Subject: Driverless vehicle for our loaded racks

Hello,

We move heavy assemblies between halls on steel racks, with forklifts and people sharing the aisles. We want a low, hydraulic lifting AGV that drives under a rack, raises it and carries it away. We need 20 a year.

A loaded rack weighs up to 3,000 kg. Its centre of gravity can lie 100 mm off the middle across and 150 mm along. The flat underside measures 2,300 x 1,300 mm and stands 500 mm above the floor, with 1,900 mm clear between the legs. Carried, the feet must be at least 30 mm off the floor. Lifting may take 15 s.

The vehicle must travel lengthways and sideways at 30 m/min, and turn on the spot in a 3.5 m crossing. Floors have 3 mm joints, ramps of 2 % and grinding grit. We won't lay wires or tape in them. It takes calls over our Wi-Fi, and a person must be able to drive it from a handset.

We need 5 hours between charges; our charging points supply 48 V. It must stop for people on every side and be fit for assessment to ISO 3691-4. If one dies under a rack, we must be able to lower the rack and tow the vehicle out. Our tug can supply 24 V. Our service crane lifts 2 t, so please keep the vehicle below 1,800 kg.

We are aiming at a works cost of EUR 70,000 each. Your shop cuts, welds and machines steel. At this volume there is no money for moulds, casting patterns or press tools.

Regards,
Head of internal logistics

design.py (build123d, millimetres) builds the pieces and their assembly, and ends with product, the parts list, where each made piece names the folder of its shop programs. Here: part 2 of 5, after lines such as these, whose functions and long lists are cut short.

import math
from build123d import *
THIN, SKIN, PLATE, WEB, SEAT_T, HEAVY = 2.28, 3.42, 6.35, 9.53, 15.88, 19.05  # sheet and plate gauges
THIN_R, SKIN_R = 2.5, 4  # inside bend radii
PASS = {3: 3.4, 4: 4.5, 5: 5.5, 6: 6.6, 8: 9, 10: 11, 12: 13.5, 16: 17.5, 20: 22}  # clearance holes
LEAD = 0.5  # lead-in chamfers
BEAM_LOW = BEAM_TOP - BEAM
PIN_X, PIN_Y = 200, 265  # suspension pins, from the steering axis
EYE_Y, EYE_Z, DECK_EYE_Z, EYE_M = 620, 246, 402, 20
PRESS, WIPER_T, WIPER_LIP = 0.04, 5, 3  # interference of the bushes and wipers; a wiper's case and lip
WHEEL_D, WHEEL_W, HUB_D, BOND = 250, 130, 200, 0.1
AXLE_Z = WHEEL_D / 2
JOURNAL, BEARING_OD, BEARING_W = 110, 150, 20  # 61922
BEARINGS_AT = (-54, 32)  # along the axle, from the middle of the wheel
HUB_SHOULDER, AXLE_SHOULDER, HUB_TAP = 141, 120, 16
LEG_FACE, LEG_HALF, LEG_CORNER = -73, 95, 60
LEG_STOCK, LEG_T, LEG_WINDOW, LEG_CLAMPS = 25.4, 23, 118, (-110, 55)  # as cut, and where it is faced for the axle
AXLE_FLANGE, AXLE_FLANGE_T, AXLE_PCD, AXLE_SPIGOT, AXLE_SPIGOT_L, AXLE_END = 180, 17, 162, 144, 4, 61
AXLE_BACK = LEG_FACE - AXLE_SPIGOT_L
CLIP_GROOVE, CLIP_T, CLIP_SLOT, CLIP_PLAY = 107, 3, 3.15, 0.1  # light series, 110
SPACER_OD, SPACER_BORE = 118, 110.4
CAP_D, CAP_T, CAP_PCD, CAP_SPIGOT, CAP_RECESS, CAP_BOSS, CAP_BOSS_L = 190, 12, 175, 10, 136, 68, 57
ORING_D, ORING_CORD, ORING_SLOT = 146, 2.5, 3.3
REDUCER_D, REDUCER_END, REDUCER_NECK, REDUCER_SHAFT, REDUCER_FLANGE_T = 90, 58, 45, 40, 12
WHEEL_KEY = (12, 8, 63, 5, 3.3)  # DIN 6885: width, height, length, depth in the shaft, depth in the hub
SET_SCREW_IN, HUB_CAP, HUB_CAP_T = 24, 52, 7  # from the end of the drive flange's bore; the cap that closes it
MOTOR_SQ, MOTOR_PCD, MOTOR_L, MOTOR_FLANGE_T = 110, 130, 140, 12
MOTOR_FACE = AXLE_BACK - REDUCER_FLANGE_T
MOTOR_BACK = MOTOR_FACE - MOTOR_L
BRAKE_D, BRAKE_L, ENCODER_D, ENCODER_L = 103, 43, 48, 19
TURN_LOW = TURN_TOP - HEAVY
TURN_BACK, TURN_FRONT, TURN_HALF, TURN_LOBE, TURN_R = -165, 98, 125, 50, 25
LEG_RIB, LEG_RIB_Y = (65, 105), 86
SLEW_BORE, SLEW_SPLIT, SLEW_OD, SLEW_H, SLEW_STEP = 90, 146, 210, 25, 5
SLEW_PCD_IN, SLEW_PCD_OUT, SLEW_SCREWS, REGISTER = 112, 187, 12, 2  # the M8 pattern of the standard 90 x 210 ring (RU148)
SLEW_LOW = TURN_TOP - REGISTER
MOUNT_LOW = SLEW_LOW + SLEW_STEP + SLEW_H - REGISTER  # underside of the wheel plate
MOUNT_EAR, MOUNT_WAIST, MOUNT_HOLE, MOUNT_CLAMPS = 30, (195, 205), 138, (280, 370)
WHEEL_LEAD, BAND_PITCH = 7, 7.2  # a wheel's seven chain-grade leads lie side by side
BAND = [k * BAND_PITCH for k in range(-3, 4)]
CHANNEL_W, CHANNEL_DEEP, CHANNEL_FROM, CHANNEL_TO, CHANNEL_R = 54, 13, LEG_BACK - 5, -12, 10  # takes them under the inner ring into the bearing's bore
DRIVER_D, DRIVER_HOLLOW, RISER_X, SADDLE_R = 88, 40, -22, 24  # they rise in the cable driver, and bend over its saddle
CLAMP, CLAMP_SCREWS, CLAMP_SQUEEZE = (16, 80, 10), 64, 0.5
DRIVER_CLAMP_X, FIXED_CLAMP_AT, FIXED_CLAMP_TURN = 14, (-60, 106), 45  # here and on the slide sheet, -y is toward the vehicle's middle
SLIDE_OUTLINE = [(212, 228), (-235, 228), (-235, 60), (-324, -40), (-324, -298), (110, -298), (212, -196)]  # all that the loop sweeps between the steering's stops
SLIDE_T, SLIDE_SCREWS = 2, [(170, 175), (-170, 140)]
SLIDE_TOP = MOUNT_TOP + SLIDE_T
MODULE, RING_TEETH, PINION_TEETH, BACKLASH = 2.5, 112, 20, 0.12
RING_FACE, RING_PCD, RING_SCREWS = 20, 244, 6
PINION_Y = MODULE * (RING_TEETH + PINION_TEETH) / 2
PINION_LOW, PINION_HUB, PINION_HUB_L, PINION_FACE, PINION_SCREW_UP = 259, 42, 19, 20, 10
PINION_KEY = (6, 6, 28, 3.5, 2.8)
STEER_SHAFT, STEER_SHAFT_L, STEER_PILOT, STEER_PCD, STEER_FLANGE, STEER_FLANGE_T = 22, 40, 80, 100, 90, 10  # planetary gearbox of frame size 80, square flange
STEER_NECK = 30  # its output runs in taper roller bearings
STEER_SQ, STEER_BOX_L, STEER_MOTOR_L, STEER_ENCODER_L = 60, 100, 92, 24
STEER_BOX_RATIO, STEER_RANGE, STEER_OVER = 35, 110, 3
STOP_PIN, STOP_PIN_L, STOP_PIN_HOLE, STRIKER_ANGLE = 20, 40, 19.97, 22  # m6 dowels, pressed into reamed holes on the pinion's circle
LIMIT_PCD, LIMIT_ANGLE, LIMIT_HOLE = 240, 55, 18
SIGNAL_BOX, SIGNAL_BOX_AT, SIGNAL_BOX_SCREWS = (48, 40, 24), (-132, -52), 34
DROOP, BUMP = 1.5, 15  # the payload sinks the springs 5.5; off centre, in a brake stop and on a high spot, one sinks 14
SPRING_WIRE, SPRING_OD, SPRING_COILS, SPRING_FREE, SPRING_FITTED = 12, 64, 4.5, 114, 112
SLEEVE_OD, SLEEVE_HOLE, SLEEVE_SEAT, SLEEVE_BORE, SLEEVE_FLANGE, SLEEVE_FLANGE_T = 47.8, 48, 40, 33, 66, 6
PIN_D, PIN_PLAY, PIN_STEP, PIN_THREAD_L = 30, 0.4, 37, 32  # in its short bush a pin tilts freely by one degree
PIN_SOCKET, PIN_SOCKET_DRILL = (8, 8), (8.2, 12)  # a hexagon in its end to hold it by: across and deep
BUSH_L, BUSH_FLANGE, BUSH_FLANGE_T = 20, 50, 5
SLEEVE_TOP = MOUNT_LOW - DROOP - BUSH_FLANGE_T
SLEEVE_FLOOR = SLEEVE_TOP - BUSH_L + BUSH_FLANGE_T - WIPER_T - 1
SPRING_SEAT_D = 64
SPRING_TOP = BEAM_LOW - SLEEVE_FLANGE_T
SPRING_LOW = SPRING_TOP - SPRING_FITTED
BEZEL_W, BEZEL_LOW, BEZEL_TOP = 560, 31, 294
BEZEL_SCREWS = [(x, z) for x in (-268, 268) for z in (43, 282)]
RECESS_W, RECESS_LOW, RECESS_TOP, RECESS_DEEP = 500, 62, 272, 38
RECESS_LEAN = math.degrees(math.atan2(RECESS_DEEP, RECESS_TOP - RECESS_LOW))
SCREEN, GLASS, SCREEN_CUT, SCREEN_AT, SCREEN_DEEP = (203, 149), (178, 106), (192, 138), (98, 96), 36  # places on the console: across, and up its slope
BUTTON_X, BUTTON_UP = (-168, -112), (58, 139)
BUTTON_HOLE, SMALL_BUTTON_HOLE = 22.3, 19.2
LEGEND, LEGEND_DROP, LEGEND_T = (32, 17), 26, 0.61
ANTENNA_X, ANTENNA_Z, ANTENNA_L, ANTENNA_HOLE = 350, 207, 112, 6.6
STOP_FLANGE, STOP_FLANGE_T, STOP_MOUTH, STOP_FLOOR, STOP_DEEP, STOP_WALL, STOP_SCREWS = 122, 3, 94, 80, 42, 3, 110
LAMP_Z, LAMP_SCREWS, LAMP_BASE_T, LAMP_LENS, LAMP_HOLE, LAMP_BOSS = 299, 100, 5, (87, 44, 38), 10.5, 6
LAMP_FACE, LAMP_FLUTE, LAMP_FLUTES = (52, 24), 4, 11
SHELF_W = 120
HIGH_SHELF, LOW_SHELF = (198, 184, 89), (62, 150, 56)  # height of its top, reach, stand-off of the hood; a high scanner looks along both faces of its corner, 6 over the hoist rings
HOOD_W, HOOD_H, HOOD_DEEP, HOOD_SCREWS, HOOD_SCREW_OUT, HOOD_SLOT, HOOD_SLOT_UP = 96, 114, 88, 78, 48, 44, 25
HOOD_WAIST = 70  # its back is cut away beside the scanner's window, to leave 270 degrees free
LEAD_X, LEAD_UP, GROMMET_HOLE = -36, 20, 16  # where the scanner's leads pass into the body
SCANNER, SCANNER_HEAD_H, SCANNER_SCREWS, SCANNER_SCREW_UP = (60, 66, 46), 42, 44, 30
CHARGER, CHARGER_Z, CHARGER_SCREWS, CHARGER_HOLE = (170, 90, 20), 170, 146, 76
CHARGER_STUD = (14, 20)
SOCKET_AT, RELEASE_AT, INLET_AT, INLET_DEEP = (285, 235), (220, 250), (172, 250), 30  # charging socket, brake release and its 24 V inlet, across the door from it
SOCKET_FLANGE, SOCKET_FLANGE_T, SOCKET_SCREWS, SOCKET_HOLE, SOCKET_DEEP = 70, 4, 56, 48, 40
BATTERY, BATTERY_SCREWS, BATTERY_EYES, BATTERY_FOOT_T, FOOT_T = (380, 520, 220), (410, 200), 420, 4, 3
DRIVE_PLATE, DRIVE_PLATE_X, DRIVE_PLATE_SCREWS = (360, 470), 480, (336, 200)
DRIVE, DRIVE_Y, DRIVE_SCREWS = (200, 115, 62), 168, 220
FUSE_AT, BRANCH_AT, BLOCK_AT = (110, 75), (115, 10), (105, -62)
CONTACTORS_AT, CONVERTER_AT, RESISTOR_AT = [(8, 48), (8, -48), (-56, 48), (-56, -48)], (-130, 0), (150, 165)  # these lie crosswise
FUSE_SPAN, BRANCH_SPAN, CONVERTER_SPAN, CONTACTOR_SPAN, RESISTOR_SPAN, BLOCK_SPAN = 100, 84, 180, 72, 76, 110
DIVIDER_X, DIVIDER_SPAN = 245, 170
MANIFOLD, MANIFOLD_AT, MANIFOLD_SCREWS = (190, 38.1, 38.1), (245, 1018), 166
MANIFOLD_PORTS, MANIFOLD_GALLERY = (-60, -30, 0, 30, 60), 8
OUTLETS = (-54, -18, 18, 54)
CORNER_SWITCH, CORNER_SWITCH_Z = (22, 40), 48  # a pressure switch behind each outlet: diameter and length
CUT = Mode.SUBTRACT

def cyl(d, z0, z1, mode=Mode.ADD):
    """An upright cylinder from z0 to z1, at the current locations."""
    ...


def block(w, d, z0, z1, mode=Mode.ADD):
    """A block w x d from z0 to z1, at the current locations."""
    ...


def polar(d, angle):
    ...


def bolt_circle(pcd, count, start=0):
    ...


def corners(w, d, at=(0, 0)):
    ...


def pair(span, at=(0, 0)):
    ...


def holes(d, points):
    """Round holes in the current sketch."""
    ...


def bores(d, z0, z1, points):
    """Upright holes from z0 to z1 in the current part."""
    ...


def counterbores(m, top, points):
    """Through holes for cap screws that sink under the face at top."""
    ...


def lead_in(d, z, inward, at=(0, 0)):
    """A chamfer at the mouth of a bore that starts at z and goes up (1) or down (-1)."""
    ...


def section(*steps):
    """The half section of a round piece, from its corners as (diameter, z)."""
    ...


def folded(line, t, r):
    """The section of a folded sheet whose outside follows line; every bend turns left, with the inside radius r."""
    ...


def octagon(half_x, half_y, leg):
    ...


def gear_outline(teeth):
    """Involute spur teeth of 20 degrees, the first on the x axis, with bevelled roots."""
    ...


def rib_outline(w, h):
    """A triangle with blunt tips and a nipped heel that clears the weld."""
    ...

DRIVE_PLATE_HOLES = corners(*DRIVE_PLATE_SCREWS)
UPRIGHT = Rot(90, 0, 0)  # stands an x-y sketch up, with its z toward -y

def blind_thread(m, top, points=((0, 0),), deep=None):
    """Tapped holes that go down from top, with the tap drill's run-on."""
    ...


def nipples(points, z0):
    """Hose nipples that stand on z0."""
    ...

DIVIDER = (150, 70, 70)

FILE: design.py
def make_flow_divider():
    with BuildPart() as divider:
        block(DIVIDER_SPAN + 18, 40, 0, FOOT_T)
        block(DIVIDER[0], DIVIDER[1] - 6, 0, DIVIDER[2] - 3)
        with Locations(*[(x, 0) for x in OUTLETS]):
            block(32, DIVIDER[1], 0, DIVIDER[2])  # one gear section each
        nipples([(x, -17) for x in OUTLETS] + [(OUTLETS[0], 17)], DIVIDER[2])
        with Locations(Plane.ZX), Locations(*[(CORNER_SWITCH_Z, x) for x in OUTLETS]):
            cyl(CORNER_SWITCH[0], 0, DIVIDER[1] / 2 + CORNER_SWITCH[1])
        bores(PASS[6], 0, FOOT_T, pair(DIVIDER_SPAN))
    return divider.part


def make_return_manifold():
    with BuildPart() as manifold:
        block(*MANIFOLD[:2], 0, MANIFOLD[2])
        nipples([(x, 0) for x in MANIFOLD_PORTS], MANIFOLD[2])
        bores(6, MANIFOLD[2] / 2, MANIFOLD[2] + 2, [(x, 0) for x in MANIFOLD_PORTS])
        with Locations((0, 0, MANIFOLD[2] / 2)), Locations(Plane.YZ):
            cyl(MANIFOLD_GALLERY, MANIFOLD_PORTS[0] - 5, MANIFOLD_PORTS[-1] + 5, CUT)
        bores(PASS[6], 0, MANIFOLD[2], pair(MANIFOLD_SCREWS))
    return manifold.part


# ================================================================ suspension
def make_spring_sleeve():
    """Its underside is the bump stop. It is welded last, on the pins of the drilling jig, and at the flange, far from the bush's seat, which is bored beforehand."""
    t, top, floor = SLEEVE_FLANGE_T, SLEEVE_TOP - BEAM_LOW, SLEEVE_FLOOR - BEAM_LOW
    with BuildPart() as sleeve:
        revolve(section((SLEEVE_BORE, -t), (SLEEVE_FLANGE, -t), (SLEEVE_FLANGE, 0), (SLEEVE_OD, 0), (SLEEVE_OD, top - LEAD), (SLEEVE_OD - 2 * LEAD, top),
                        (SLEEVE_SEAT + 2 * LEAD, top), (SLEEVE_SEAT, top - LEAD), (SLEEVE_SEAT, floor), (SLEEVE_BORE, floor)), Axis.Z)
    return sleeve.part


def make_spring_bush():
    """Its flange is the droop stop. Its graphite plugs are left out"""
    top, od, low = BUSH_FLANGE_T, SLEEVE_SEAT + PRESS, BUSH_FLANGE_T - BUSH_L
    with BuildPart() as bush:
        revolve(section((PIN_D + 2 * LEAD, low), (od - 2 * LEAD, low), (od, low + LEAD), (od, 0), (BUSH_FLANGE, 0), (BUSH_FLANGE, top), (PIN_D, top), (PIN_D, low + LEAD)), Axis.Z)
    return bush.part


PIN_SHOULDER, PIN_SEAT = SPRING_TOP - BUMP - MOUNT_LOW, SPRING_LOW - MOUNT_LOW  # from the pin's top
PIN_END, PIN_RELIEF = PIN_SEAT - PIN_THREAD_L, (13, 5)


def make_spring_pin():
    """Its upper shoulder is the bump stop; the end is threaded M16."""
    d, relief = PIN_D - PIN_PLAY, PIN_SEAT - PIN_RELIEF[1]
    with BuildPart() as pin:
        revolve(section((0, PIN_END), (13, PIN_END), (16, PIN_END + 1.5), (16, relief), (PIN_RELIEF[0], relief), (PIN_RELIEF[0], PIN_SEAT), (PIN_STEP, PIN_SEAT),
                        (PIN_STEP, PIN_SHOULDER), (d, PIN_SHOULDER), (d, -1), (d - 2, 0), (0, 0)), Axis.Z)
        blind_thread(12, 0)
        cyl(PIN_SOCKET_DRILL[0], PIN_END, PIN_END + PIN_SOCKET_DRILL[1], CUT)
        hex_socket(PIN_SOCKET[0], PIN_END + PIN_SOCKET[1], PIN_SOCKET[1])
    return pin.part


SPRING_SEAT_T = 7.94


def make_spring_seat():
    with BuildPart() as seat:
        cyl(SPRING_SEAT_D, 0, SPRING_SEAT_T)
        cyl(PASS[16], 0, SPRING_SEAT_T, CUT)
    return seat.part


def make_suspension_spring():
    """A coil of 334 N/mm, drawn as its envelope"""
    with BuildPart() as spring:
        cyl(SPRING_OD, 0, SPRING_FITTED)
        cyl(SPRING_OD - 2 * SPRING_WIRE, 0, SPRING_FITTED, CUT)
    return spring.part


PIN_HOLES = corners(2 * PIN_X, 2 * PIN_Y)
INNER_RING_HOLES, OUTER_RING_HOLES = (bolt_circle(pcd, SLEW_SCREWS, 180 / SLEW_SCREWS) for pcd in (SLEW_PCD_IN, SLEW_PCD_OUT))
INNER_RING_SCREWS = [(x, y) for x, y in INNER_RING_HOLES if x > 0 or abs(y) > CHANNEL_W / 2]  # none over the cable channel
CLAMP_HOLES = bolt_circle(CLAMP_SCREWS, 2, 90)
DRIVER_HOLES = [(DRIVER_CLAMP_X + x, y) for x, y in CLAMP_HOLES]
SLIDE_HOLES = SLIDE_SCREWS + [(FIXED_CLAMP_AT[0] + x, FIXED_CLAMP_AT[1] + y) for x, y in bolt_circle(CLAMP_SCREWS, 2, 90 + FIXED_CLAMP_TURN)]
SLIDE_TAPS = [(x, s * y) for x, y in SLIDE_HOLES for s in (-1, 1)]  # for either hand
RING_HOLES = bolt_circle(RING_PCD, RING_SCREWS, 30)
STOP_ANGLE = STRIKER_ANGLE + STEER_RANGE + STEER_OVER + 2 * math.degrees(math.asin(STOP_PIN / 2 / PINION_Y))
STRIKERS_AT, STOP_PINS_AT = ([polar(2 * PINION_Y, 90 + s * angle) for s in (-1, 1)] for angle in (STRIKER_ANGLE, STOP_ANGLE))


def make_wheel_plate():
    """The slewing bearing's outer ring sits in the register below; two pins hang from it as the steering's stops. The inner ring's screws and the cable driver pass through its middle."""
    x, y = PIN_X + MOUNT_EAR, PIN_Y + MOUNT_EAR
    quarter = [(MOUNT_WAIST[0], 100), (x, y - 2.5 * MOUNT_EAR), (x, y), (x - 2.5 * MOUNT_EAR, y), (50, MOUNT_WAIST[1])]
    half = quarter + [(-a, b) for a, b in reversed(quarter)]
    with BuildPart() as plate:
        with BuildSketch():
            Polygon(*half, *[(-a, -b) for a, b in half], align=None)
            fillet(vertices(), MOUNT_EAR)
            holes(MOUNT_HOLE, [(0, 0)])
            holes(5, SLIDE_TAPS)
            holes(STOP_PIN_HOLE, STOP_PINS_AT)
            holes(PASS[8], corners(*MOUNT_CLAMPS))  # for the mill's clamping screws
        extrude(amount=HEAVY)
        cyl(SLEW_OD, 0, REGISTER, CUT)
        lead_in(SLEW_OD, 0, 1)
        counterbores(12, HEAVY, PIN_HOLES)
        counterbores(8, HEAVY, OUTER_RING_HOLES)
        counterbores(8, HEAVY, RING_HOLES)
    return plate.part


# ================================================================ steering
LIMITS_AT = [polar(LIMIT_PCD, s * LIMIT_ANGLE) for s in (-1, 1)]
LIMIT_FLAGS = [polar(LIMIT_PCD, s * (LIMIT_ANGLE + STEER_RANGE + STEER_OVER)) for s in (-1, 1)]
STEER_HOLES = [(x, PINION_Y + y) for x, y in bolt_circle(STEER_PCD, 4, 45)]
SIGNAL_BOX_HOLES = pair(SIGNAL_BOX_SCREWS, SIGNAL_BOX_AT)
LEG_CLAMP_HOLES = [(LEG_CLAMPS[0], s * LEG_CLAMPS[1]) for s in (-1, 1)]
AXLE_HOLES, MOTOR_HOLES, CAP_HOLES = bolt_circle(AXLE_PCD, 6, 30), bolt_circle(MOTOR_PCD, 4, 45), bolt_circle(CAP_PCD, 6)
SLIP, WIDE_SLIP = 0.04, 0.12  # play of a spigot in its register: ground, and turned on 100 mm or more
HUB_SEAT, AXLE_SEAT = BEARING_OD - 0.03, JOURNAL - 0.02  # N7 and g6: the outer rings turn under the load, the inner ones slide on by hand


def make_ring_gear():
    with BuildPart() as gear:
        extrude(gear_outline(RING_TEETH), RING_FACE, dir=(0, 0, 1))
        cyl(SLEW_OD + WIDE_SLIP, 0, RING_FACE, CUT)  # centred on the slewing bearing
        lead_in(SLEW_OD + WIDE_SLIP, RING_FACE, -1)
        blind_thread(8, RING_FACE, RING_HOLES)
        bores(LIMIT_HOLE, 0, RING_FACE, LIMIT_FLAGS)  # the limit switches drop out over these, from the end of the range to the stop
    return gear.part


PINION_H = PINION_HUB_L + PINION_FACE
PINION_KEY_AT = (PINION_LOW + TURN_LOW + STEER_SHAFT_L) / 2


def keyway(bore, key, z0, z1):
    """A hub's keyway, toward +x."""
    with Locations(((bore / 2 + key[4]) / 2, 0)):
        block(bore / 2 + key[4], key[0], z0, z1, CUT)


def key_place(shaft, key, z):
    """The floor of a keyway in a shaft along z, toward +x."""
    return Pos(shaft / 2 - key[3], 0, z) * Rot(0, 90, 0)


def key_seat(shaft, key, z):
    with BuildSketch(key_place(shaft, key, z)) as seat:
        SlotOverall(key[2], key[0])
    extrude(seat.sketch, shaft, mode=CUT)


def make_key(key):
    with BuildPart() as feather:
        with BuildSketch():
            SlotOverall(key[2], key[0])
        extrude(amount=key[1])
        chamfer(edges().group_by(Axis.Z)[0] + edges().group_by(Axis.Z)[-1], 0.3)
    return feather.part


def make_pinion():
    with BuildPart() as pinion:
        extrude(Pos(0, 0, PINION_HUB_L) * gear_outline(PINION_TEETH), PINION_FACE, dir=(0, 0, 1))
        cyl(PINION_HUB, 0, PINION_HUB_L)
        cyl(STEER_SHAFT, 0, PINION_H, CUT)
        lead_in(STEER_SHAFT, 0, 1)
        keyway(STEER_SHAFT, PINION_KEY, 0, PINION_H)
        with Locations(Pos(0, 0, PINION_SCREW_UP) * Rot(0, 90, 0)):
            cyl(6, STEER_SHAFT / 2, PINION_HUB, CUT)
    return pinion.part


def make_turning_plate():
    """The steering gearmotor goes in from below, with its pinion on. The cables come up through the notch; the channel's floor keeps them off the tyre."""
    top = PINION_Y + TURN_LOBE
    with BuildPart() as plate:
        with BuildSketch():
            Polygon((TURN_BACK, -TURN_HALF), (TURN_FRONT, -TURN_HALF), (TURN_FRONT, TURN_HALF + TURN_R), (TURN_LOBE + 2, top), (-TURN_LOBE - 2, top), (TURN_BACK, TURN_HALF - 20), align=None)
            fillet(vertices(), TURN_R)
            with Locations((TURN_BACK, 0)):
                RectangleRounded(2 * (CHANNEL_FROM - TURN_BACK), CHANNEL_W + 2, 3, mode=CUT)
            holes(STEER_PILOT, [(0, PINION_Y)])
            holes(6, STEER_HOLES)
            holes(STOP_PIN_HOLE, STRIKERS_AT)
            holes(8, INNER_RING_SCREWS)
            holes(5, DRIVER_HOLES)
            holes(12, LIMITS_AT)  # M12 x 1
            holes(4, SIGNAL_BOX_HOLES)
        extrude(amount=HEAVY)
        cyl(SLEW_SPLIT, HEAVY - REGISTER, HEAVY, CUT)
        lead_in(SLEW_SPLIT, HEAVY, -1)
        with BuildSketch(Plane.XY.offset(HEAVY)):
            with Locations((CHANNEL_TO, 0)):
                RectangleRounded(CHANNEL_TO - TURN_BACK, CHANNEL_W, CHANNEL_R, align=(Align.MAX, Align.CENTER))
        extrude(amount=-REGISTER - CHANNEL_DEEP, mode=CUT)
    return plate.part


def make_cable_driver():
    """It stands in the slewing bearing's bore and turns with the carrier, so that the leads lie still up to its clamp."""
    top = SLIDE_TOP - SLEW_LOW
    with BuildPart() as driver:
        cyl(DRIVER_D, 0, top)
        with Locations((RISER_X + WHEEL_LEAD / 2 - DRIVER_D / 2, 0)):
            block(DRIVER_D, CHANNEL_W, 0, top, CUT)
        fillet(edges().filter_by(Axis.Y).group_by(Axis.Z)[-1], SADDLE_R)
        bores(DRIVER_HOLLOW, 0, top - 8, [(DRIVER_CLAMP_X, 0)])
        bores(PASS[5], 0, top, DRIVER_HOLES)
    return driver.part


def make_cable_clamp():
    """A comb that presses the leads, which run along x, onto what it stands on."""
    w, length, h = CLAMP
    with BuildPart() as clamp:
        with BuildSketch():
            SlotOverall(length, w, rotation=90)
        extrude(amount=h)
        with BuildSketch(Plane.YZ):
            Rectangle(2 * BAND[-1] + WHEEL_LEAD, 1.5 * WHEEL_LEAD)
            with Locations(*[(y, WHEEL_LEAD / 2 - CLAMP_SQUEEZE) for y in BAND]):
                Circle(WHEEL_LEAD / 2)
        extrude(amount=w, both=True, mode=CUT)
        counterbores(5, h, CLAMP_HOLES)
    return clamp.part


def make_slide_sheet():
    """The leads' loop slides on it, over the wheel plate's hole and counterbores. Turned over, it serves the other hand."""
    with BuildPart() as slide:
        with BuildSketch():
            Polygon(*SLIDE_OUTLINE, align=None)
            fillet(vertices(), 25)
            holes(DRIVER_D + 2, [(0, 0)])
            holes(PASS[5], SLIDE_HOLES)
        extrude(amount=SLIDE_T / 2, both=True)
    return slide.part


def leg_blank():
    """The origin is on the axle, in the inboard face; -x is up. The gearmotor passes through the window to the stub axle."""
    with BuildPart() as blank:
        with BuildSketch():
            with Locations((LEG_HALF, 0)):
                Rectangle(TURN_LOW - AXLE_Z + LEG_HALF, 2 * LEG_HALF, align=(Align.MAX, Align.CENTER))
            fillet(vertices().group_by(Axis.X)[-1], LEG_CORNER)
            RectangleRounded(LEG_WINDOW, LEG_WINDOW, 5, mode=CUT)
            holes(PASS[8], LEG_CLAMP_HOLES)  # for the mill's clamping screws
        extrude(amount=LEG_STOCK)
    return blank.part


def make_wheel_leg():
    """The axle's face and register are cut after welding, square to the slewing bearing's seat."""
    with BuildPart() as leg:
        add(leg_blank())
        block(2 * LEG_HALF, 2 * LEG_HALF, LEG_T, LEG_STOCK, CUT)
        cyl(AXLE_SPIGOT, LEG_T - AXLE_SPIGOT_L - LEAD, LEG_T, CUT)
        lead_in(AXLE_SPIGOT, LEG_T, -1)
        bores(PASS[10], 0, LEG_T, AXLE_HOLES)
    return leg.part


def make_leg_rib():
    with BuildPart() as rib:
        with BuildSketch():
            Polygon(*rib_outline(*LEG_RIB), align=None)
        extrude(amount=WEB / 2, both=True)
    return rib.part


def race(bore, outer, z0, z1, track, ball):
    """The section of a bearing ring with its ball track, at (diameter, z)."""
    with BuildSketch(Plane.XZ) as ring:
        Polygon((bore / 2, z0), (outer / 2, z0), (outer / 2, z1), (bore / 2, z1), align=None)
        chamfer(vertices(), LEAD)
        with Locations((track[0] / 2, track[1])):
            Circle(ball / 2 + 0.04, mode=CUT)
    return ring.sketch


def ball_set(track, ball, count):
    with BuildPart() as balls:
        revolve(section((track[0] - 1, track[1] - 2), (track[0] + 1, track[1] - 2), (track[0] + 1, track[1] + 2), (track[0] - 1, track[1] + 2)), Axis.Z)  # cage
        with Locations((0, 0, track[1])), PolarLocations(track[0] / 2, count, 7):
            Sphere(ball / 2, rotation=(0, 0, 45))
    return balls.part


SLEW_TRACK, SLEW_BALL = (SLEW_SPLIT + 2, (SLEW_H + SLEW_STEP) / 2), 12
HUB_TRACK, HUB_BALL = ((JOURNAL + BEARING_OD) / 2, BEARING_W / 2), 11


def make_slewing_inner_ring():
    with BuildPart() as ring:
        revolve(race(SLEW_BORE, SLEW_SPLIT - SLIP, 0, SLEW_H, SLEW_TRACK, SLEW_BALL), Axis.Z)
        counterbores(8, SLEW_H, INNER_RING_HOLES)
    return ring.part


def make_slewing_outer_ring():
    with BuildPart() as ring:
        revolve(race(SLEW_SPLIT + 4, SLEW_OD - SLIP, SLEW_STEP, SLEW_STEP + SLEW_H, SLEW_TRACK, SLEW_BALL), Axis.Z)
        bores(8, 0, SLEW_STEP + SLEW_H, OUTER_RING_HOLES)
    return ring.part


def make_slewing_balls():
    return ball_set(SLEW_TRACK, SLEW_BALL, 24)


def make_stop_pin():
    with BuildPart() as pin:
        cyl(STOP_PIN, 0, STOP_PIN_L)
        chamfer(edges().filter_by(GeomType.CIRCLE), 2)
    return pin.part


# The steering gearmotor hangs from its flange at z = 0.
STEER_MOTOR_LOW = -STEER_BOX_L - STEER_MOTOR_L


def make_steering_reducer():
    with BuildPart() as housing:
        block(STEER_FLANGE, STEER_FLANGE, -STEER_FLANGE_T, 0)
        chamfer(edges().filter_by(Axis.Z), 4)
        cyl(STEER_PILOT - SLIP, 25 - STEER_BOX_L, 3)
        block(STEER_SQ, STEER_SQ, -STEER_BOX_L, 25 - STEER_BOX_L)  # the motor's adapter
        cyl(44, -STEER_BOX_L, -16, CUT)
        cyl(STEER_NECK, -16, 3, CUT)
        bores(PASS[6], -STEER_FLANGE_T, 0, bolt_circle(STEER_PCD, 4, 45))
    return housing.part


def make_steering_output():
    shoulder = PINION_LOW - TURN_LOW
    with BuildPart() as shaft:
        cyl(43, -40, -16.05)  # planet carrier
        cyl(13, -40, -24.5, CUT)
        cyl(STEER_NECK - SLIP, -20, shoulder)
        cyl(STEER_SHAFT - 0.02, shoulder, STEER_SHAFT_L)
        chamfer(edges().group_by(Axis.Z)[-1], LEAD)
        key_seat(STEER_SHAFT, PINION_KEY, PINION_KEY_AT - TURN_LOW)
    return shaft.part


def make_steering_motor():
    with BuildPart() as case:
        block(STEER_SQ, STEER_SQ, STEER_MOTOR_LOW, -STEER_BOX_L)
        chamfer(edges().filter_by(Axis.Z), 8)
        with Locations((-STEER_SQ / 2 - 6, 0)):
            block(12, 24, STEER_MOTOR_LOW + 14, STEER_MOTOR_LOW + 38)  # plug
        cyl(33, STEER_MOTOR_LOW + 14, -STEER_BOX_L - 14, CUT)
        cyl(12, STEER_MOTOR_LOW, -STEER_BOX_L, CUT)
    return case.part


def make_steering_rotor():
    with BuildPart() as rotor:
        cyl(12 - SLIP, STEER_MOTOR_LOW - 12, -25)  # shaft and sun wheel
        cyl(32, STEER_MOTOR_LOW + 14.05, -STEER_BOX_L - 14.05)
    return rotor.part


def make_steering_encoder():
    with BuildPart() as encoder:
        cyl(54, STEER_MOTOR_LOW - STEER_ENCODER_L, STEER_MOTOR_LOW)
        chamfer(edges().group_by(Axis.Z)[0], 2)
        cyl(13, STEER_MOTOR_LOW - 13, STEER_MOTOR_LOW, CUT)
    return encoder.part


def make_signal_box():
    """Gathers the brake and the two limit switches into one cable; it hangs from z = 0."""
    with BuildPart() as box:
        block(*SIGNAL_BOX[:2], -SIGNAL_BOX[2], 0)
        fillet(edges().filter_by(Axis.Z), 4)
        bores(PASS[4], -SIGNAL_BOX[2], 0, pair(SIGNAL_BOX_SCREWS))
    return box.part


def make_circlip(groove, t, width, lug, lug_w, gap, hole):
    """An outside circlip, sprung into its groove."""
    inner, across = groove / 2, (gap + lug_w) / 2
    with BuildPart() as clip:
        with BuildSketch():
            with Locations((0, 0.2 * width)):
                Circle(inner + 0.8 * width)
            with Locations(*pair(2 * across, (0, -0.6 * inner))):
                Rectangle(lug_w, inner + lug, align=(Align.CENTER, Align.MAX))
            Circle(inner + lug, mode=Mode.INTERSECT)
            Circle(inner, mode=CUT)
            Rectangle(gap, inner + 2 * lug, align=(Align.CENTER, Align.MAX), mode=CUT)
            fillet(vertices(), 0.15 * width)
            holes(hole, pair(2 * across, (0, -math.sqrt((inner + lug - hole) ** 2 - across**2))))
        extrude(amount=t)
    return clip.part


# ================================================================ travel: z is the axle, 0 the middle of the wheel, -x is up
CLIP_AT = BEARINGS_AT[1] + BEARING_W + CLIP_PLAY
CAP_FACE = WHEEL_W / 2
CAP_END = CAP_FACE + CAP_T + CAP_BOSS_L
ORING_AT = CAP_FACE - CAP_SPIGOT / 2


def make_stub_axle():
    """The gearmotor sits in its bore and is screwed to its back."""
    back, flange, spigot = AXLE_BACK, LEG_FACE + AXLE_FLANGE_T, AXLE_SPIGOT - WIDE_SLIP
    with BuildPart() as axle:
        revolve(section((REDUCER_D + 2, back), (spigot - 2 * LEAD, back), (spigot, back + LEAD), (spigot, LEG_FACE), (AXLE_FLANGE, LEG_FACE), (AXLE_FLANGE, flange),
                        (AXLE_SHOULDER, flange), (AXLE_SHOULDER, BEARINGS_AT[0]), (AXLE_SEAT, BEARINGS_AT[0]), (AXLE_SEAT, CLIP_AT), (CLIP_GROOVE, CLIP_AT),
                        (CLIP_GROOVE, CLIP_AT + CLIP_SLOT), (AXLE_SEAT, CLIP_AT + CLIP_SLOT), (AXLE_SEAT, AXLE_END - 1), (JOURNAL - 2, AXLE_END),
                        (REDUCER_D, AXLE_END), (REDUCER_D, back + 1)), Axis.Z)
        bores(10, LEG_FACE, flange, AXLE_HOLES)
        bores(8, back, flange, MOTOR_HOLES)
    return axle.part


def make_bearing_spacer():
    """Stands between the two inner rings."""
    with BuildPart() as spacer:
        cyl(SPACER_OD, BEARINGS_AT[0] + BEARING_W, BEARINGS_AT[1])
        cyl(SPACER_BORE, BEARINGS_AT[0] + BEARING_W, BEARINGS_AT[1], CUT)
        chamfer(edges().filter_by(GeomType.CIRCLE).sort_by(SortBy.RADIUS)[:2], 1)
    return spacer.part


def make_wheel_hub():
    back, inner, outer, rim = BEARINGS_AT[0], BEARINGS_AT[0] + BEARING_W, BEARINGS_AT[1], AXLE_FLANGE + 4  # the rim reaches over the axle's flange
    with BuildPart() as hub:
        revolve(section((rim, -CAP_FACE), (HUB_D - 2, -CAP_FACE), (HUB_D, 1 - CAP_FACE), (HUB_D, CAP_FACE - 1), (HUB_D - 2, CAP_FACE), (BEARING_OD + 2, CAP_FACE), (HUB_SEAT, CAP_FACE - 1.5),
                        (HUB_SEAT, outer), (HUB_SHOULDER, outer), (HUB_SHOULDER, inner), (HUB_SEAT, inner), (HUB_SEAT, back + 1), (BEARING_OD + 2, back), (rim, back)), Axis.Z)
        blind_thread(8, CAP_FACE, CAP_HOLES, HUB_TAP)
    return hub.part


def make_drive_flange():
    low, spigot, top, end = CAP_FACE - CAP_SPIGOT, HUB_SEAT - WIDE_SLIP, CAP_FACE + CAP_T, CAP_END + HUB_CAP_T + LEAD
    with BuildPart() as flange:
        revolve(section((CAP_RECESS, low), (spigot - 2 * LEAD, low), (spigot, low + LEAD), (spigot, ORING_AT - ORING_SLOT / 2), (ORING_D, ORING_AT - ORING_SLOT / 2),
                        (ORING_D, ORING_AT + ORING_SLOT / 2), (spigot, ORING_AT + ORING_SLOT / 2), (spigot, CAP_FACE), (CAP_D, CAP_FACE), (CAP_D, top), (CAP_BOSS, top),
                        (CAP_BOSS, end - 1), (CAP_BOSS - 2, end), (HUB_CAP + 2 * LEAD, end), (HUB_CAP, end - LEAD), (HUB_CAP, CAP_END),
                        (REDUCER_SHAFT, CAP_END), (REDUCER_SHAFT, CAP_FACE + LEAD), (REDUCER_SHAFT + 2 * LEAD, CAP_FACE), (CAP_RECESS, CAP_FACE)), Axis.Z)
        bores(PASS[8], CAP_FACE, top, CAP_HOLES)
        keyway(REDUCER_SHAFT, WHEEL_KEY, CAP_FACE, CAP_END)
        with Locations(Pos(0, 0, CAP_END - SET_SCREW_IN) * Rot(0, 90, 0)):
            cyl(6, REDUCER_SHAFT / 2, CAP_BOSS, CUT)
    return flange.part


def make_hub_seal():
    with BuildPart() as ring:
        Torus((ORING_D + ORING_CORD) / 2, ORING_CORD / 2)
    return ring.part


def make_hub_cap():
    """A rubber-covered steel cup, 0.3 over its seat."""
    with BuildPart() as cap:
        cyl(HUB_CAP + 0.3, 0, HUB_CAP_T)
        chamfer(edges().filter_by(GeomType.CIRCLE), LEAD)
        cyl(HUB_CAP - 4, 0, HUB_CAP_T - 2, CUT)
    return cap.part


def make_tyre():
    with BuildPart() as tyre:
        cyl(WHEEL_D, -WHEEL_W / 2, WHEEL_W / 2)
        fillet(edges().filter_by(GeomType.CIRCLE), 6)
        cyl(HUB_D + BOND, -WHEEL_W / 2, WHEEL_W / 2, CUT)
    return tyre.part


def make_hub_bearing_inner_ring():
    with BuildPart() as ring:
        revolve(race(JOURNAL, HUB_TRACK[0] - 6, 0, BEARING_W, HUB_TRACK, HUB_BALL), Axis.Z)
    return ring.part

def make_hub_bearing_outer_ring():
    with BuildPart() as ring:
        revolve(race(HUB_TRACK[0] + 6, BEARING_OD, 0, BEARING_W, HUB_TRACK, HUB_BALL), Axis.Z)
    return ring.part


def make_hub_bearing_balls():
    return ball_set(HUB_TRACK, HUB_BALL, 20)


def make_wheel_reducer():
    with BuildPart() as housing:
        block(MOTOR_SQ, MOTOR_SQ, MOTOR_FACE, AXLE_BACK)
        chamfer(edges().filter_by(Axis.Z), 4)
        cyl(REDUCER_D - 0.06, AXLE_BACK, REDUCER_END)
        cyl(72, MOTOR_FACE, REDUCER_END - 28, CUT)
        cyl(REDUCER_NECK, 0, REDUCER_END, CUT)
        bores(PASS[8], MOTOR_FACE, AXLE_BACK, MOTOR_HOLES)
    return housing.part


WHEEL_KEY_AT = (CAP_FACE + CAP_END) / 2


def make_wheel_reducer_output():
    with BuildPart() as shaft:
        cyl(70, -40, REDUCER_END - 28.05)  # planet carrier
        cyl(21, -40, -14.5, CUT)
        cyl(REDUCER_NECK - SLIP, 0, REDUCER_END + 4)
        cyl(REDUCER_SHAFT - 0.02, 0, CAP_END - 1)
        chamfer(edges().group_by(Axis.Z)[-1], LEAD)
        key_seat(REDUCER_SHAFT, WHEEL_KEY, WHEEL_KEY_AT)
    return shaft.part


PLUG_AT, PLUG_H = MOTOR_FACE - 40, 24


def make_traction_motor():
    with BuildPart() as case:
        block(MOTOR_SQ, MOTOR_SQ, MOTOR_BACK, MOTOR_FACE - MOTOR_FLANGE_T)
        chamfer(edges().filter_by(Axis.Z), 30)
        block(MOTOR_SQ, MOTOR_SQ, MOTOR_FACE - MOTOR_FLANGE_T, MOTOR_FACE)
        with Locations((-(MOTOR_SQ + PLUG_H) / 2, 0)):
            block(PLUG_H, 48, PLUG_AT - 12, PLUG_AT + 12)  # power and feedback plugs
        cyl(62, MOTOR_BACK + 22, MOTOR_FACE - 24, CUT)
        cyl(20, MOTOR_BACK, MOTOR_FACE, CUT)
        bores(PASS[8], MOTOR_FACE - MOTOR_FLANGE_T, MOTOR_FACE, MOTOR_HOLES)
    return case.part


def make_traction_rotor():
    with BuildPart() as rotor:
        cyl(20 - SLIP, MOTOR_BACK, -15)  # shaft and sun wheel
        cyl(60, MOTOR_BACK + 22.05, MOTOR_FACE - 24.05)
        cyl(14, MOTOR_BACK - BRAKE_L - 12, MOTOR_BACK)
    return rotor.part


def make_brake_coil():
    with BuildPart() as coil:
        cyl(BRAKE_D, MOTOR_BACK - BRAKE_L, MOTOR_BACK)
        chamfer(edges().group_by(Axis.Z)[0], 2)
        cyl(82, MOTOR_BACK - 7.1, MOTOR_BACK, CUT)
        cyl(31, MOTOR_BACK - BRAKE_L, MOTOR_BACK, CUT)
    return coil.part


def make_brake_disc():
    with BuildPart() as disc:
        cyl(79, MOTOR_BACK - 7.05, MOTOR_BACK - 0.05)
        cyl(30, MOTOR_BACK - 20, MOTOR_BACK - 1)
        cyl(14, MOTOR_BACK - 20, MOTOR_BACK, CUT)
    return disc.part


def make_traction_encoder():
    back = MOTOR_BACK - BRAKE_L
    with BuildPart() as encoder:
        cyl(ENCODER_D, back - ENCODER_L, back)
        chamfer(edges().group_by(Axis.Z)[0], 3)
        cyl(15, back - 13, back, CUT)
    return encoder.part


# ================================================================ control console: y = 0 is the back of the bezel
SLOPE = Pos(0, 0, RECESS_LOW) * Rot(90 - RECESS_LEAN, 0, 0)  # x across the console's face, y up it, z out of it
BUTTONS = {"power": (BUTTON_X[0], BUTTON_UP[1]), "start": (BUTTON_X[1], BUTTON_UP[1]), "buzzer": (BUTTON_X[0], BUTTON_UP[0]), "stop": (BUTTON_X[1], BUTTON_UP[0])}


def make_bezel():
    with BuildPart() as bezel:
        with BuildSketch():
            with Locations((0, (BEZEL_LOW + BEZEL_TOP) / 2)):
                RectangleRounded(BEZEL_W, BEZEL_TOP - BEZEL_LOW, 5)
            with Locations((0, (RECESS_LOW + RECESS_TOP) / 2)):
                Rectangle(RECESS_W, RECESS_TOP - RECESS_LOW, mode=CUT)
            holes(PASS[5], BEZEL_SCREWS)
        extrude(amount=THIN)
    return bezel.part


CONSOLE_BACK = THIN / math.cos(math.radians(RECESS_LEAN))
CONSOLE_LINE = [(THIN * math.cos(math.radians(RECESS_LEAN)), RECESS_LOW - THIN * math.sin(math.radians(RECESS_LEAN))),
                (RECESS_DEEP + CONSOLE_BACK + THIN * math.tan(math.radians(RECESS_LEAN)), RECESS_TOP + THIN), (0, RECESS_TOP + THIN)]


def make_console():
    with BuildPart() as console:
        extrude(Plane.YZ * folded(CONSOLE_LINE, THIN, THIN_R), RECESS_W / 2, both=True)
        with Locations(SLOPE):
            with Locations(SCREEN_AT):
                block(*SCREEN_CUT, -THIN - 1, 1, CUT)
            bores(BUTTON_HOLE, -THIN - 1, 1, [BUTTONS["start"], BUTTONS["stop"]])
            bores(SMALL_BUTTON_HOLE, -THIN - 1, 1, [BUTTONS["power"], BUTTONS["buzzer"]])
    return console.part


def make_console_cheek():
    (_, low), (deep, top), _ = CONSOLE_LINE
    with BuildPart() as cheek:
        with BuildSketch():
            Polygon((0, low - 2), (6, low - 2), (deep + 4, top + 2), (0, top + 2), align=None)
        extrude(amount=THIN / 2, both=True)
    return cheek.part


def make_touchscreen():
    with BuildPart() as screen:
        block(*SCREEN, 0, 6)
        fillet(edges().filter_by(Axis.Z), 4)
        chamfer(edges().group_by(Axis.Z)[-1], 1.5)
        block(SCREEN_CUT[0] - 1, SCREEN_CUT[1] - 1, -SCREEN_DEEP, 0)
        block(GLASS[0] + 3, GLASS[1] + 3, 5, 6, CUT)
    return screen.part


def make_screen_glass():
    with BuildPart() as glass:
        block(*GLASS, 5, 5.8)
    return glass.part


def make_screen_clamp():
    with BuildPart() as clamp:
        block(8, 60, -THIN - 20, -THIN)
    return clamp.part


def make_button_body(collar, collar_h, thread, deep):
    """The barrel of a panel button: its collar seats on z = 0."""
    with BuildPart() as body:
        cyl(collar, 0, collar_h)
        chamfer(edges().group_by(Axis.Z)[-1], min(1.2, collar_h / 2))
        cyl(thread, -deep, 0)
        cyl(collar - 7, collar_h - 1, collar_h, CUT)
    return body.part


def make_power_button():
    with BuildPart() as button:
        add(make_button_body(22, 2, 19, 30))
        cyl(14, 1, 2.4)
    return button.part


def make_button_cap(d, z0, z1):
    with BuildPart() as cap:
        cyl(d, z0, z1)
        chamfer(edges().group_by(Axis.Z)[-1], 0.6)
    return cap.part


def make_stop_head():
    with BuildPart() as head:
        cyl(40, 20, 36)
        fillet(edges().group_by(Axis.Z)[-1], 5)
        cyl(22.5, 10, 20)
    return head.part


def make_panel_nut(thread, flats, h):
    with BuildPart() as nut:
        with BuildSketch():
            RegularPolygon(flats / 2, 6, major_radius=False)
            Circle(thread / 2, mode=CUT)
        extrude(amount=-h)
    return nut.part


CONTACT_DEEP = 47


def make_contact_block():
    with BuildPart() as contacts:
        block(29.5, 29.5, -19, -13)
        with GridLocations(10, 0, 2, 1):
            block(9.7, 38, -CONTACT_DEEP, -19)
    return contacts.part


def make_legend_plate():
    with BuildPart() as legend:
        with BuildSketch():
            RectangleRounded(*LEGEND, 1.5)
        extrude(amount=LEGEND_T)
    return legend.part


def make_antenna():
    with BuildPart() as antenna:
        revolve(section((0, -14), (6.35, -14), (6.35, 0), (14, 0), (14, 8), (10, 12), (8, ANTENNA_L - 2), (6, ANTENNA_L), (0, ANTENNA_L)), Axis.Z)
    return antenna.part


# ================================================================ side and corner fittings: z points out of the skin
def make_stop_housing():
    floor = STOP_FLANGE_T - STOP_DEEP
    with BuildPart() as housing:
        with BuildSketch():
            RectangleRounded(STOP_FLANGE, STOP_FLANGE, 4)
            holes(PASS[4], corners(STOP_SCREWS, STOP_SCREWS))
        extrude(amount=STOP_FLANGE_T)
        for wall, low, top, mode in ((STOP_WALL, floor - STOP_WALL, 0, Mode.ADD), (0, floor, STOP_FLANGE_T, CUT)):
            for size, z in ((STOP_FLOOR, low), (STOP_MOUTH, top)):
                with BuildSketch(Plane.XY.offset(z)):
                    RectangleRounded(size + 2 * wall, size + 2 * wall, 4 + wall)
            loft(mode=mode)
        cyl(BUTTON_HOLE, floor - STOP_WALL, floor, CUT)
    return housing.part


def make_lamp_base():
    w, h, _ = LAMP_LENS
    with BuildPart() as base:
        with BuildSketch():
            Polygon(*octagon(LAMP_SCREWS / 2 + 8, h / 2 + 2, h / 2 - 3), align=None)
            fillet(vertices(), 7)
            holes(PASS[4], pair(LAMP_SCREWS))
        extrude(amount=LAMP_BASE_T)
        cyl(LAMP_HOLE - 0.5, -LAMP_BOSS, 0)  # takes the lead through the skin
    return base.part


def make_lamp_lens():
    """An oval wall, and facets up to a flat, fluted face."""
    w, h, deep = LAMP_LENS
    with BuildPart() as lens:
        for size, corner, z in (((w, h), h / 2 - 3, 0), ((w - 2, h - 2), h / 2 - 4, 0.7 * deep), (LAMP_FACE, 2, deep)):
            with BuildSketch(Plane.XY.offset(z)):
                RectangleRounded(*size, corner)
        loft(ruled=True)
        with BuildSketch(Plane.XZ):
            with Locations((0, deep)), GridLocations(LAMP_FLUTE, 0, LAMP_FLUTES, 1):
                Polygon((-0.4 * LAMP_FLUTE, 0), (0, -0.2 * LAMP_FLUTE), (0.4 * LAMP_FLUTE, 0), align=None)
        extrude(amount=LAMP_FACE[1] / 2 - 1, both=True, mode=CUT)
        block(w - 30, h - 16, 0, 0.6 * deep, CUT)  # room for the LEDs
    return lens.part


def shelf(reach, stand_off):
    """A scanner's shelf, welded to the skin at y = 0; z = 0 is its top."""
    with BuildPart() as plate:
        with BuildSketch():
            Rectangle(SHELF_W, reach, align=(Align.CENTER, Align.MAX))
            fillet(vertices().group_by(Axis.Y)[0], 5)
            holes(5, pair(HOOD_SCREWS, (0, -stand_off - HOOD_SCREW_OUT)))
        extrude(amount=-PLATE)
    return plate.part


def make_high_shelf():
    return shelf(*HIGH_SHELF[1:])


def make_low_shelf():
    return shelf(*LOW_SHELF[1:])


def make_scanner_hood():
    """y = 0 is its back; the slots in its foot let the scanner be aimed."""
    with BuildPart() as hood:
        extrude(Plane.YZ * folded([(-HOOD_DEEP, 0), (0, 0), (0, HOOD_H), (-HOOD_DEEP, HOOD_H)], SKIN, SKIN_R), HOOD_W / 2, both=True)
        fillet(edges().filter_by(Axis.Z).group_by(Axis.Y)[0], 8)
        with BuildSketch():
            with Locations(*pair(HOOD_SCREWS, (0, -HOOD_SCREW_OUT))):
                SlotOverall(HOOD_SLOT, PASS[5], rotation=90)
        extrude(amount=SKIN, mode=CUT)
        with BuildSketch(Plane.XZ):
            with Locations(*pair(HOOD_SCREWS, (0, HOOD_SLOT_UP))):
                SlotOverall(20, 7, rotation=90)
            with Locations(*pair(SCANNER_SCREWS, (0, SCANNER_SCREW_UP))):
                Circle(PASS[4] / 2)
            with Locations(*pair(HOOD_W, (0, SKIN + SCANNER[2] + SCANNER_HEAD_H / 2))):
                RectangleRounded(HOOD_W - HOOD_WAIST, SCANNER_HEAD_H - 10, 4)
        extrude(amount=SKIN, mode=CUT)
    return hood.part


def make_scanner_body():
    """y = 0 is its back, z = 0 its underside."""
    w, d, h = SCANNER
    with BuildPart() as body:
        with Locations((0, -d / 2)):
            block(w, d, 0, h)
        chamfer(edges().filter_by(Axis.Z).group_by(Axis.Y)[0], 5)
        chamfer(edges().filter_by(Axis.X).group_by(Axis.Y)[-1].sort_by(Axis.Z)[0], SKIN_R)
        with Locations((0, -5)):
            block(w - 10, 10, h, h + SCANNER_HEAD_H - 8)  # the back that carries the head
        with Locations((0, -d)):
            block(34, 1, h / 2 - 8, h / 2 + 8, CUT)  # fields for its labels
        with Locations(*pair(w, (0, -d / 2))):
            block(1, d - 18, 7, h - 5, CUT)
        with Locations(UPRIGHT):
            bores(4, 0, 8, pair(SCANNER_SCREWS, (0, SCANNER_SCREW_UP - SKIN)))
    return body.part


def make_scanner_window():
    """A square foot, and a head that flares upward."""
    h = SCANNER_HEAD_H
    with BuildPart() as window:
        block(50, 50, 0, 6)
        fillet(edges().filter_by(Axis.Z), 4)
        revolve(section((0, 6), (48, 6), (44, 12), (54, h - 7), (54, h - 3), (44, h), (0, h)), Axis.Z)
    return window.part


def make_grommet():
    """Pushed in from outside, its tapered lip first; z = 0 is the face of the skin."""
    bore, rim, lip, rim_t, lip_l = 12, 21, 17.6, 2, 3
    with BuildPart() as grommet:
        revolve(section((bore, -SKIN - lip_l), (GROMMET_HOLE - 1, -SKIN - lip_l), (lip, -SKIN), (GROMMET_HOLE, -SKIN), (GROMMET_HOLE, 0), (rim, 0), (rim, rim_t), (bore, rim_t)), Axis.Z)
    return grommet.part


EYE_FOOT, EYE_HEXAGON, EYE_NECK = (38, 4), (32, 20), (28, 24)  # across, and how far out each reaches
EYE_OUT, EYE_BEND, EYE_WIRE, LINK_WIRE, LINK_BEND, LINK_STRAIGHT = 38, 12.5, 11, 11, 17, 26


def make_hoist_swivel():
    """Stud, round foot, hexagon body, neck and square-shouldered eye of a swivel hoist ring."""
    (foot, foot_t), (flats, body) = EYE_FOOT, EYE_HEXAGON
    with BuildPart() as swivel:
        with BuildSketch():
            RegularPolygon(flats / 2, 6, major_radius=False)
        extrude(amount=body)
        revolve(section((0, 0), (foot, 0), (foot, body - 2), (flats - 1, body), (0, body)), Axis.Z, mode=Mode.INTERSECT)
        cyl(foot, 0, foot_t)
        cyl(EYE_NECK[0], 0, EYE_NECK[1])
        cyl(EYE_M, -27, 0)
        with BuildSketch(Plane.YZ, mode=Mode.PRIVATE) as eye:
            with Locations((0, EYE_OUT)):
                RectangleRounded(2 * EYE_BEND, 2 * EYE_BEND, 9)
        with BuildSketch(Plane.XY.offset(EYE_OUT)):
            with Locations((0, EYE_BEND)):
                Circle(EYE_WIRE / 2)
        sweep(path=eye.sketch.wire())
    return swivel.part


def make_hoist_link():
    """It hangs toward -y from the middle of its upper bend."""
    with BuildPart() as link:
        with BuildLine() as path:
            CenterArc((0, 0), LINK_BEND, 0, 180)
            Line((-LINK_BEND, 0), (-LINK_BEND, -LINK_STRAIGHT))
            CenterArc((0, -LINK_STRAIGHT), LINK_BEND, 180, 180)
            Line((LINK_BEND, -LINK_STRAIGHT), (LINK_BEND, 0))
        with BuildSketch(Plane.XZ):
            with Locations((LINK_BEND, 0)):
                Circle(LINK_WIRE / 2)
        sweep(path=path.wire())
    return link.part


def make_charging_block():
    with BuildPart() as plate:
        block(*CHARGER[:2], 0, CHARGER[2])
        chamfer(edges().group_by(Axis.Z)[-1], 4)
        with GridLocations(0, 2 * CHARGER_STUD[1], 1, 2):
            block(120, 24, CHARGER[2] - 4, CHARGER[2], CUT)
        bores(10, 0, CHARGER[2], [CHARGER_STUD, (-CHARGER_STUD[0], -CHARGER_STUD[1])])
        counterbores(5, CHARGER[2], pair(CHARGER_SCREWS))
    return plate.part


def make_charging_contact():
    """A copper bar whose stud passes through the block to the cable's nut."""
    with BuildPart() as strip:
        with Locations((0, CHARGER_STUD[1])):
            block(120, 24, CHARGER[2] - 4, CHARGER[2] + 2)
        chamfer(edges().group_by(Axis.Z)[-1], 1.5)
        with Locations(CHARGER_STUD):
            cyl(10, 0, CHARGER[2])
            cyl(18, -4, 0)
    return strip.part


SOCKET_STUDS, SOCKET_PILOT = pair(22), (0, -16)


def make_charging_socket():
    """Its two poles and two pilot contacts lie under a screw cap."""
    with BuildPart() as socket:
        block(SOCKET_FLANGE, SOCKET_FLANGE, 0, SOCKET_FLANGE_T)
        fillet(edges().filter_by(Axis.Z), 5)
        cyl(SOCKET_HOLE + 8, 0, 22)
        chamfer(edges().group_by(Axis.Z)[-1], 2)
        cyl(SOCKET_HOLE - 1, -SOCKET_DEEP, 0)
        studs(SOCKET_STUDS, -SOCKET_DEEP - STUD_H)
        bores(PASS[4], 0, SOCKET_FLANGE_T, corners(SOCKET_SCREWS, SOCKET_SCREWS))
    return socket.part


def make_brake_release():
    """A key switch that stays where it is turned; its key comes out only when it is off."""
    with BuildPart() as switch:
        add(make_button_body(29.5, 11, 22, 13))
        cyl(19, 10, 12)
        block(2, 8, 0, 12, CUT)
    return switch.part


def make_towing_inlet():
    """Takes 24 V from the tug; its cap is on."""
    with BuildPart() as inlet:
        add(make_button_body(29.5, 4, 22, INLET_DEEP))
        cyl(25, 2, 12)
        chamfer(edges().group_by(Axis.Z)[-1], 1)
    return inlet.part


# ================================================================ handset: it lies on z = 0, its grips toward -y
HANDSET_TOP, GRIP_X, PAD_AT, STICK_AT = 46, 58, (45, 20), (22, -10)
GRIP_ROWS = [(-58, 65, 11, 5, 6), (-50, 64, 14, 11, 12.5), (-30, 61, 20, 15, 18), (-5, 56, 24, 19, 20), (20, 51, 24, 22, 20), (40, 48, 22, 17, 17)]  # y, x, z, half width, half height


def grip(side):
    with BuildPart() as horn:
        for y, x, z, w, h in GRIP_ROWS:
            with BuildSketch(Plane.XZ.offset(-y)):
                with Locations((side * x, z)):
                    Ellipse(w, h)
        loft()
    return horn.part


def handset_hull():
    with BuildPart() as hull:
        with Locations((0, 20)):
            block(110, 54, 16, HANDSET_TOP - 3)
        fillet(edges(), 9)
        for side in (-1, 1):
            add(grip(side))
            with Locations((side * PAD_AT[0], PAD_AT[1])):
                cyl(44, 20, HANDSET_TOP)
                cyl(20, 0, 20)  # trigger housing, which it lies on
            with Locations((side * GRIP_X, GRIP_ROWS[1][0] + 6)):
                cyl(10, 0, 12)  # heel
            with Locations((side * STICK_AT[0], STICK_AT[1])):
                cyl(37, 18, HANDSET_TOP)
    return hull.part


def grip_zone():
    """Where the rubber grips wrap the shell."""
    with BuildPart() as zone:
        with Locations(*pair(2 * (GRIP_X + 28), (0, -10))):
            block(40, 120, -5, 34)
    return zone.part


def make_handset_shell():
    with BuildPart() as shell:
        add(handset_hull())
        add(grip_zone(), mode=CUT)
    return shell.part


def make_handset_grip(side):
    with BuildPart() as rubber:
        add(grip(side))
        add(grip_zone(), mode=Mode.INTERSECT)
    return rubber.part


def make_handset_stick():
    with BuildPart() as stick:
        revolve(section((0, 0), (24, 0), (18, 4), (9, 5), (9, 10), (19, 12), (19, 15), (14, 17), (0, 17)), Axis.Z)
    return stick.part


def make_handset_trigger():
    with BuildPart() as trigger:
        block(22, 8, 0, 6)
        fillet(edges().filter_by(Axis.Z), 3)
    return trigger.part


def make_handset_cross_key():
    with BuildPart() as key:
        cyl(30, 0, 2)
        block(27, 9, 2, 5)
        block(9, 27, 2, 5)
    return key.part


# ================================================================ electrics: each unit stands on z = 0
def feet(span, width):
    """A mounting foot with a hole for an M5 screw at each end."""
    block(span + 14, width, 0, FOOT_T)
    bores(PASS[5], 0, FOOT_T, pair(span))


def studs(points, z0):
    with Locations(*points):
        cyl(14, z0, z0 + STUD_H)


STUD_H = 10
BATTERY_STUDS = [(-165, -80), (-165, 80)]  # plus and minus, on its left edge: no lead crosses the lid
FUSE_STUDS, ISOLATOR_STUDS, CONTACTOR_STUDS = pair(60), pair(34), pair(28)
BRANCH_STUDS = [(-8, 16), (-8, -16), (22, -16), (22, 16)]  # in, charging, converter, precharge
FUSE_H, CONTACTOR_H, BLOCK_H, CONVERTER_H, RESISTOR_H, COMPUTER_H = 36, 62, 42, 38, 16, 55


def make_battery():
    with BuildPart() as battery:
        block(*BATTERY[:2], 0, BATTERY[2] - 20)
        fillet(edges().filter_by(Axis.Z), 8)
        block(BATTERY[0] + 6, BATTERY[1] + 6, BATTERY[2] - 20, BATTERY[2])  # lid
        block(BATTERY_SCREWS[0] + 22, BATTERY_SCREWS[1] + 60, 0, BATTERY_FOOT_T)
        bores(PASS[6], 0, BATTERY_FOOT_T, corners(*BATTERY_SCREWS))
        studs(BATTERY_STUDS, BATTERY[2] - STUD_H + 2)
        with Locations((0, 0, BATTERY[2])), GridLocations(0, BATTERY_EYES, 1, 2):  # lifting eyes, DIN 580 M10
            cyl(25, 0, 8)
            with Locations((0, 0, 24)):
                Torus(17.5, 5, rotation=(0, 90, 0))
    return battery.part


DRIVES_AT = [(0, -DRIVE_Y), (0, DRIVE_Y)]
DRIVE_PLATE_TAPS = [(x + u, y + v) for span, turn, places in ((DRIVE_SCREWS, 0, DRIVES_AT), (FUSE_SPAN, 0, [FUSE_AT]), (BRANCH_SPAN, 0, [BRANCH_AT]), (BLOCK_SPAN, 0, [BLOCK_AT]),
                                                              (CONTACTOR_SPAN, 90, CONTACTORS_AT), (CONVERTER_SPAN, 90, [CONVERTER_AT]), (RESISTOR_SPAN, 90, [RESISTOR_AT]))
                    for x, y in places for u, v in bolt_circle(span, 2, turn)]


def make_drive_plate():
    """Carries and cools the power electrics; one hole pattern serves both sides."""
    with BuildPart() as plate:
        with BuildSketch():
            RectangleRounded(*DRIVE_PLATE, 10)
            holes(PASS[6], DRIVE_PLATE_HOLES)
            holes(5, DRIVE_PLATE_TAPS)
        extrude(amount=WEB)
    return plate.part


def make_servo_drive():
    """Its motor and feedback sockets face +y; supply and CAN come in on top."""
    with BuildPart() as drive:
        block(*DRIVE[:2], 0, DRIVE[2])
        with Locations((0, 12)), GridLocations(12, 0, 15, 1):
            block(7, DRIVE[1] - 44, DRIVE[2] - 10, DRIVE[2], CUT)  # fins
        feet(DRIVE_SCREWS, 80)
    return drive.part


def make_fuse_holder():
    with BuildPart() as holder:
        block(FUSE_SPAN - 14, 36, 0, FUSE_H)
        chamfer(edges().group_by(Axis.Z)[-1], 3)
        feet(FUSE_SPAN, 24)
        studs(FUSE_STUDS, FUSE_H)
    return holder.part
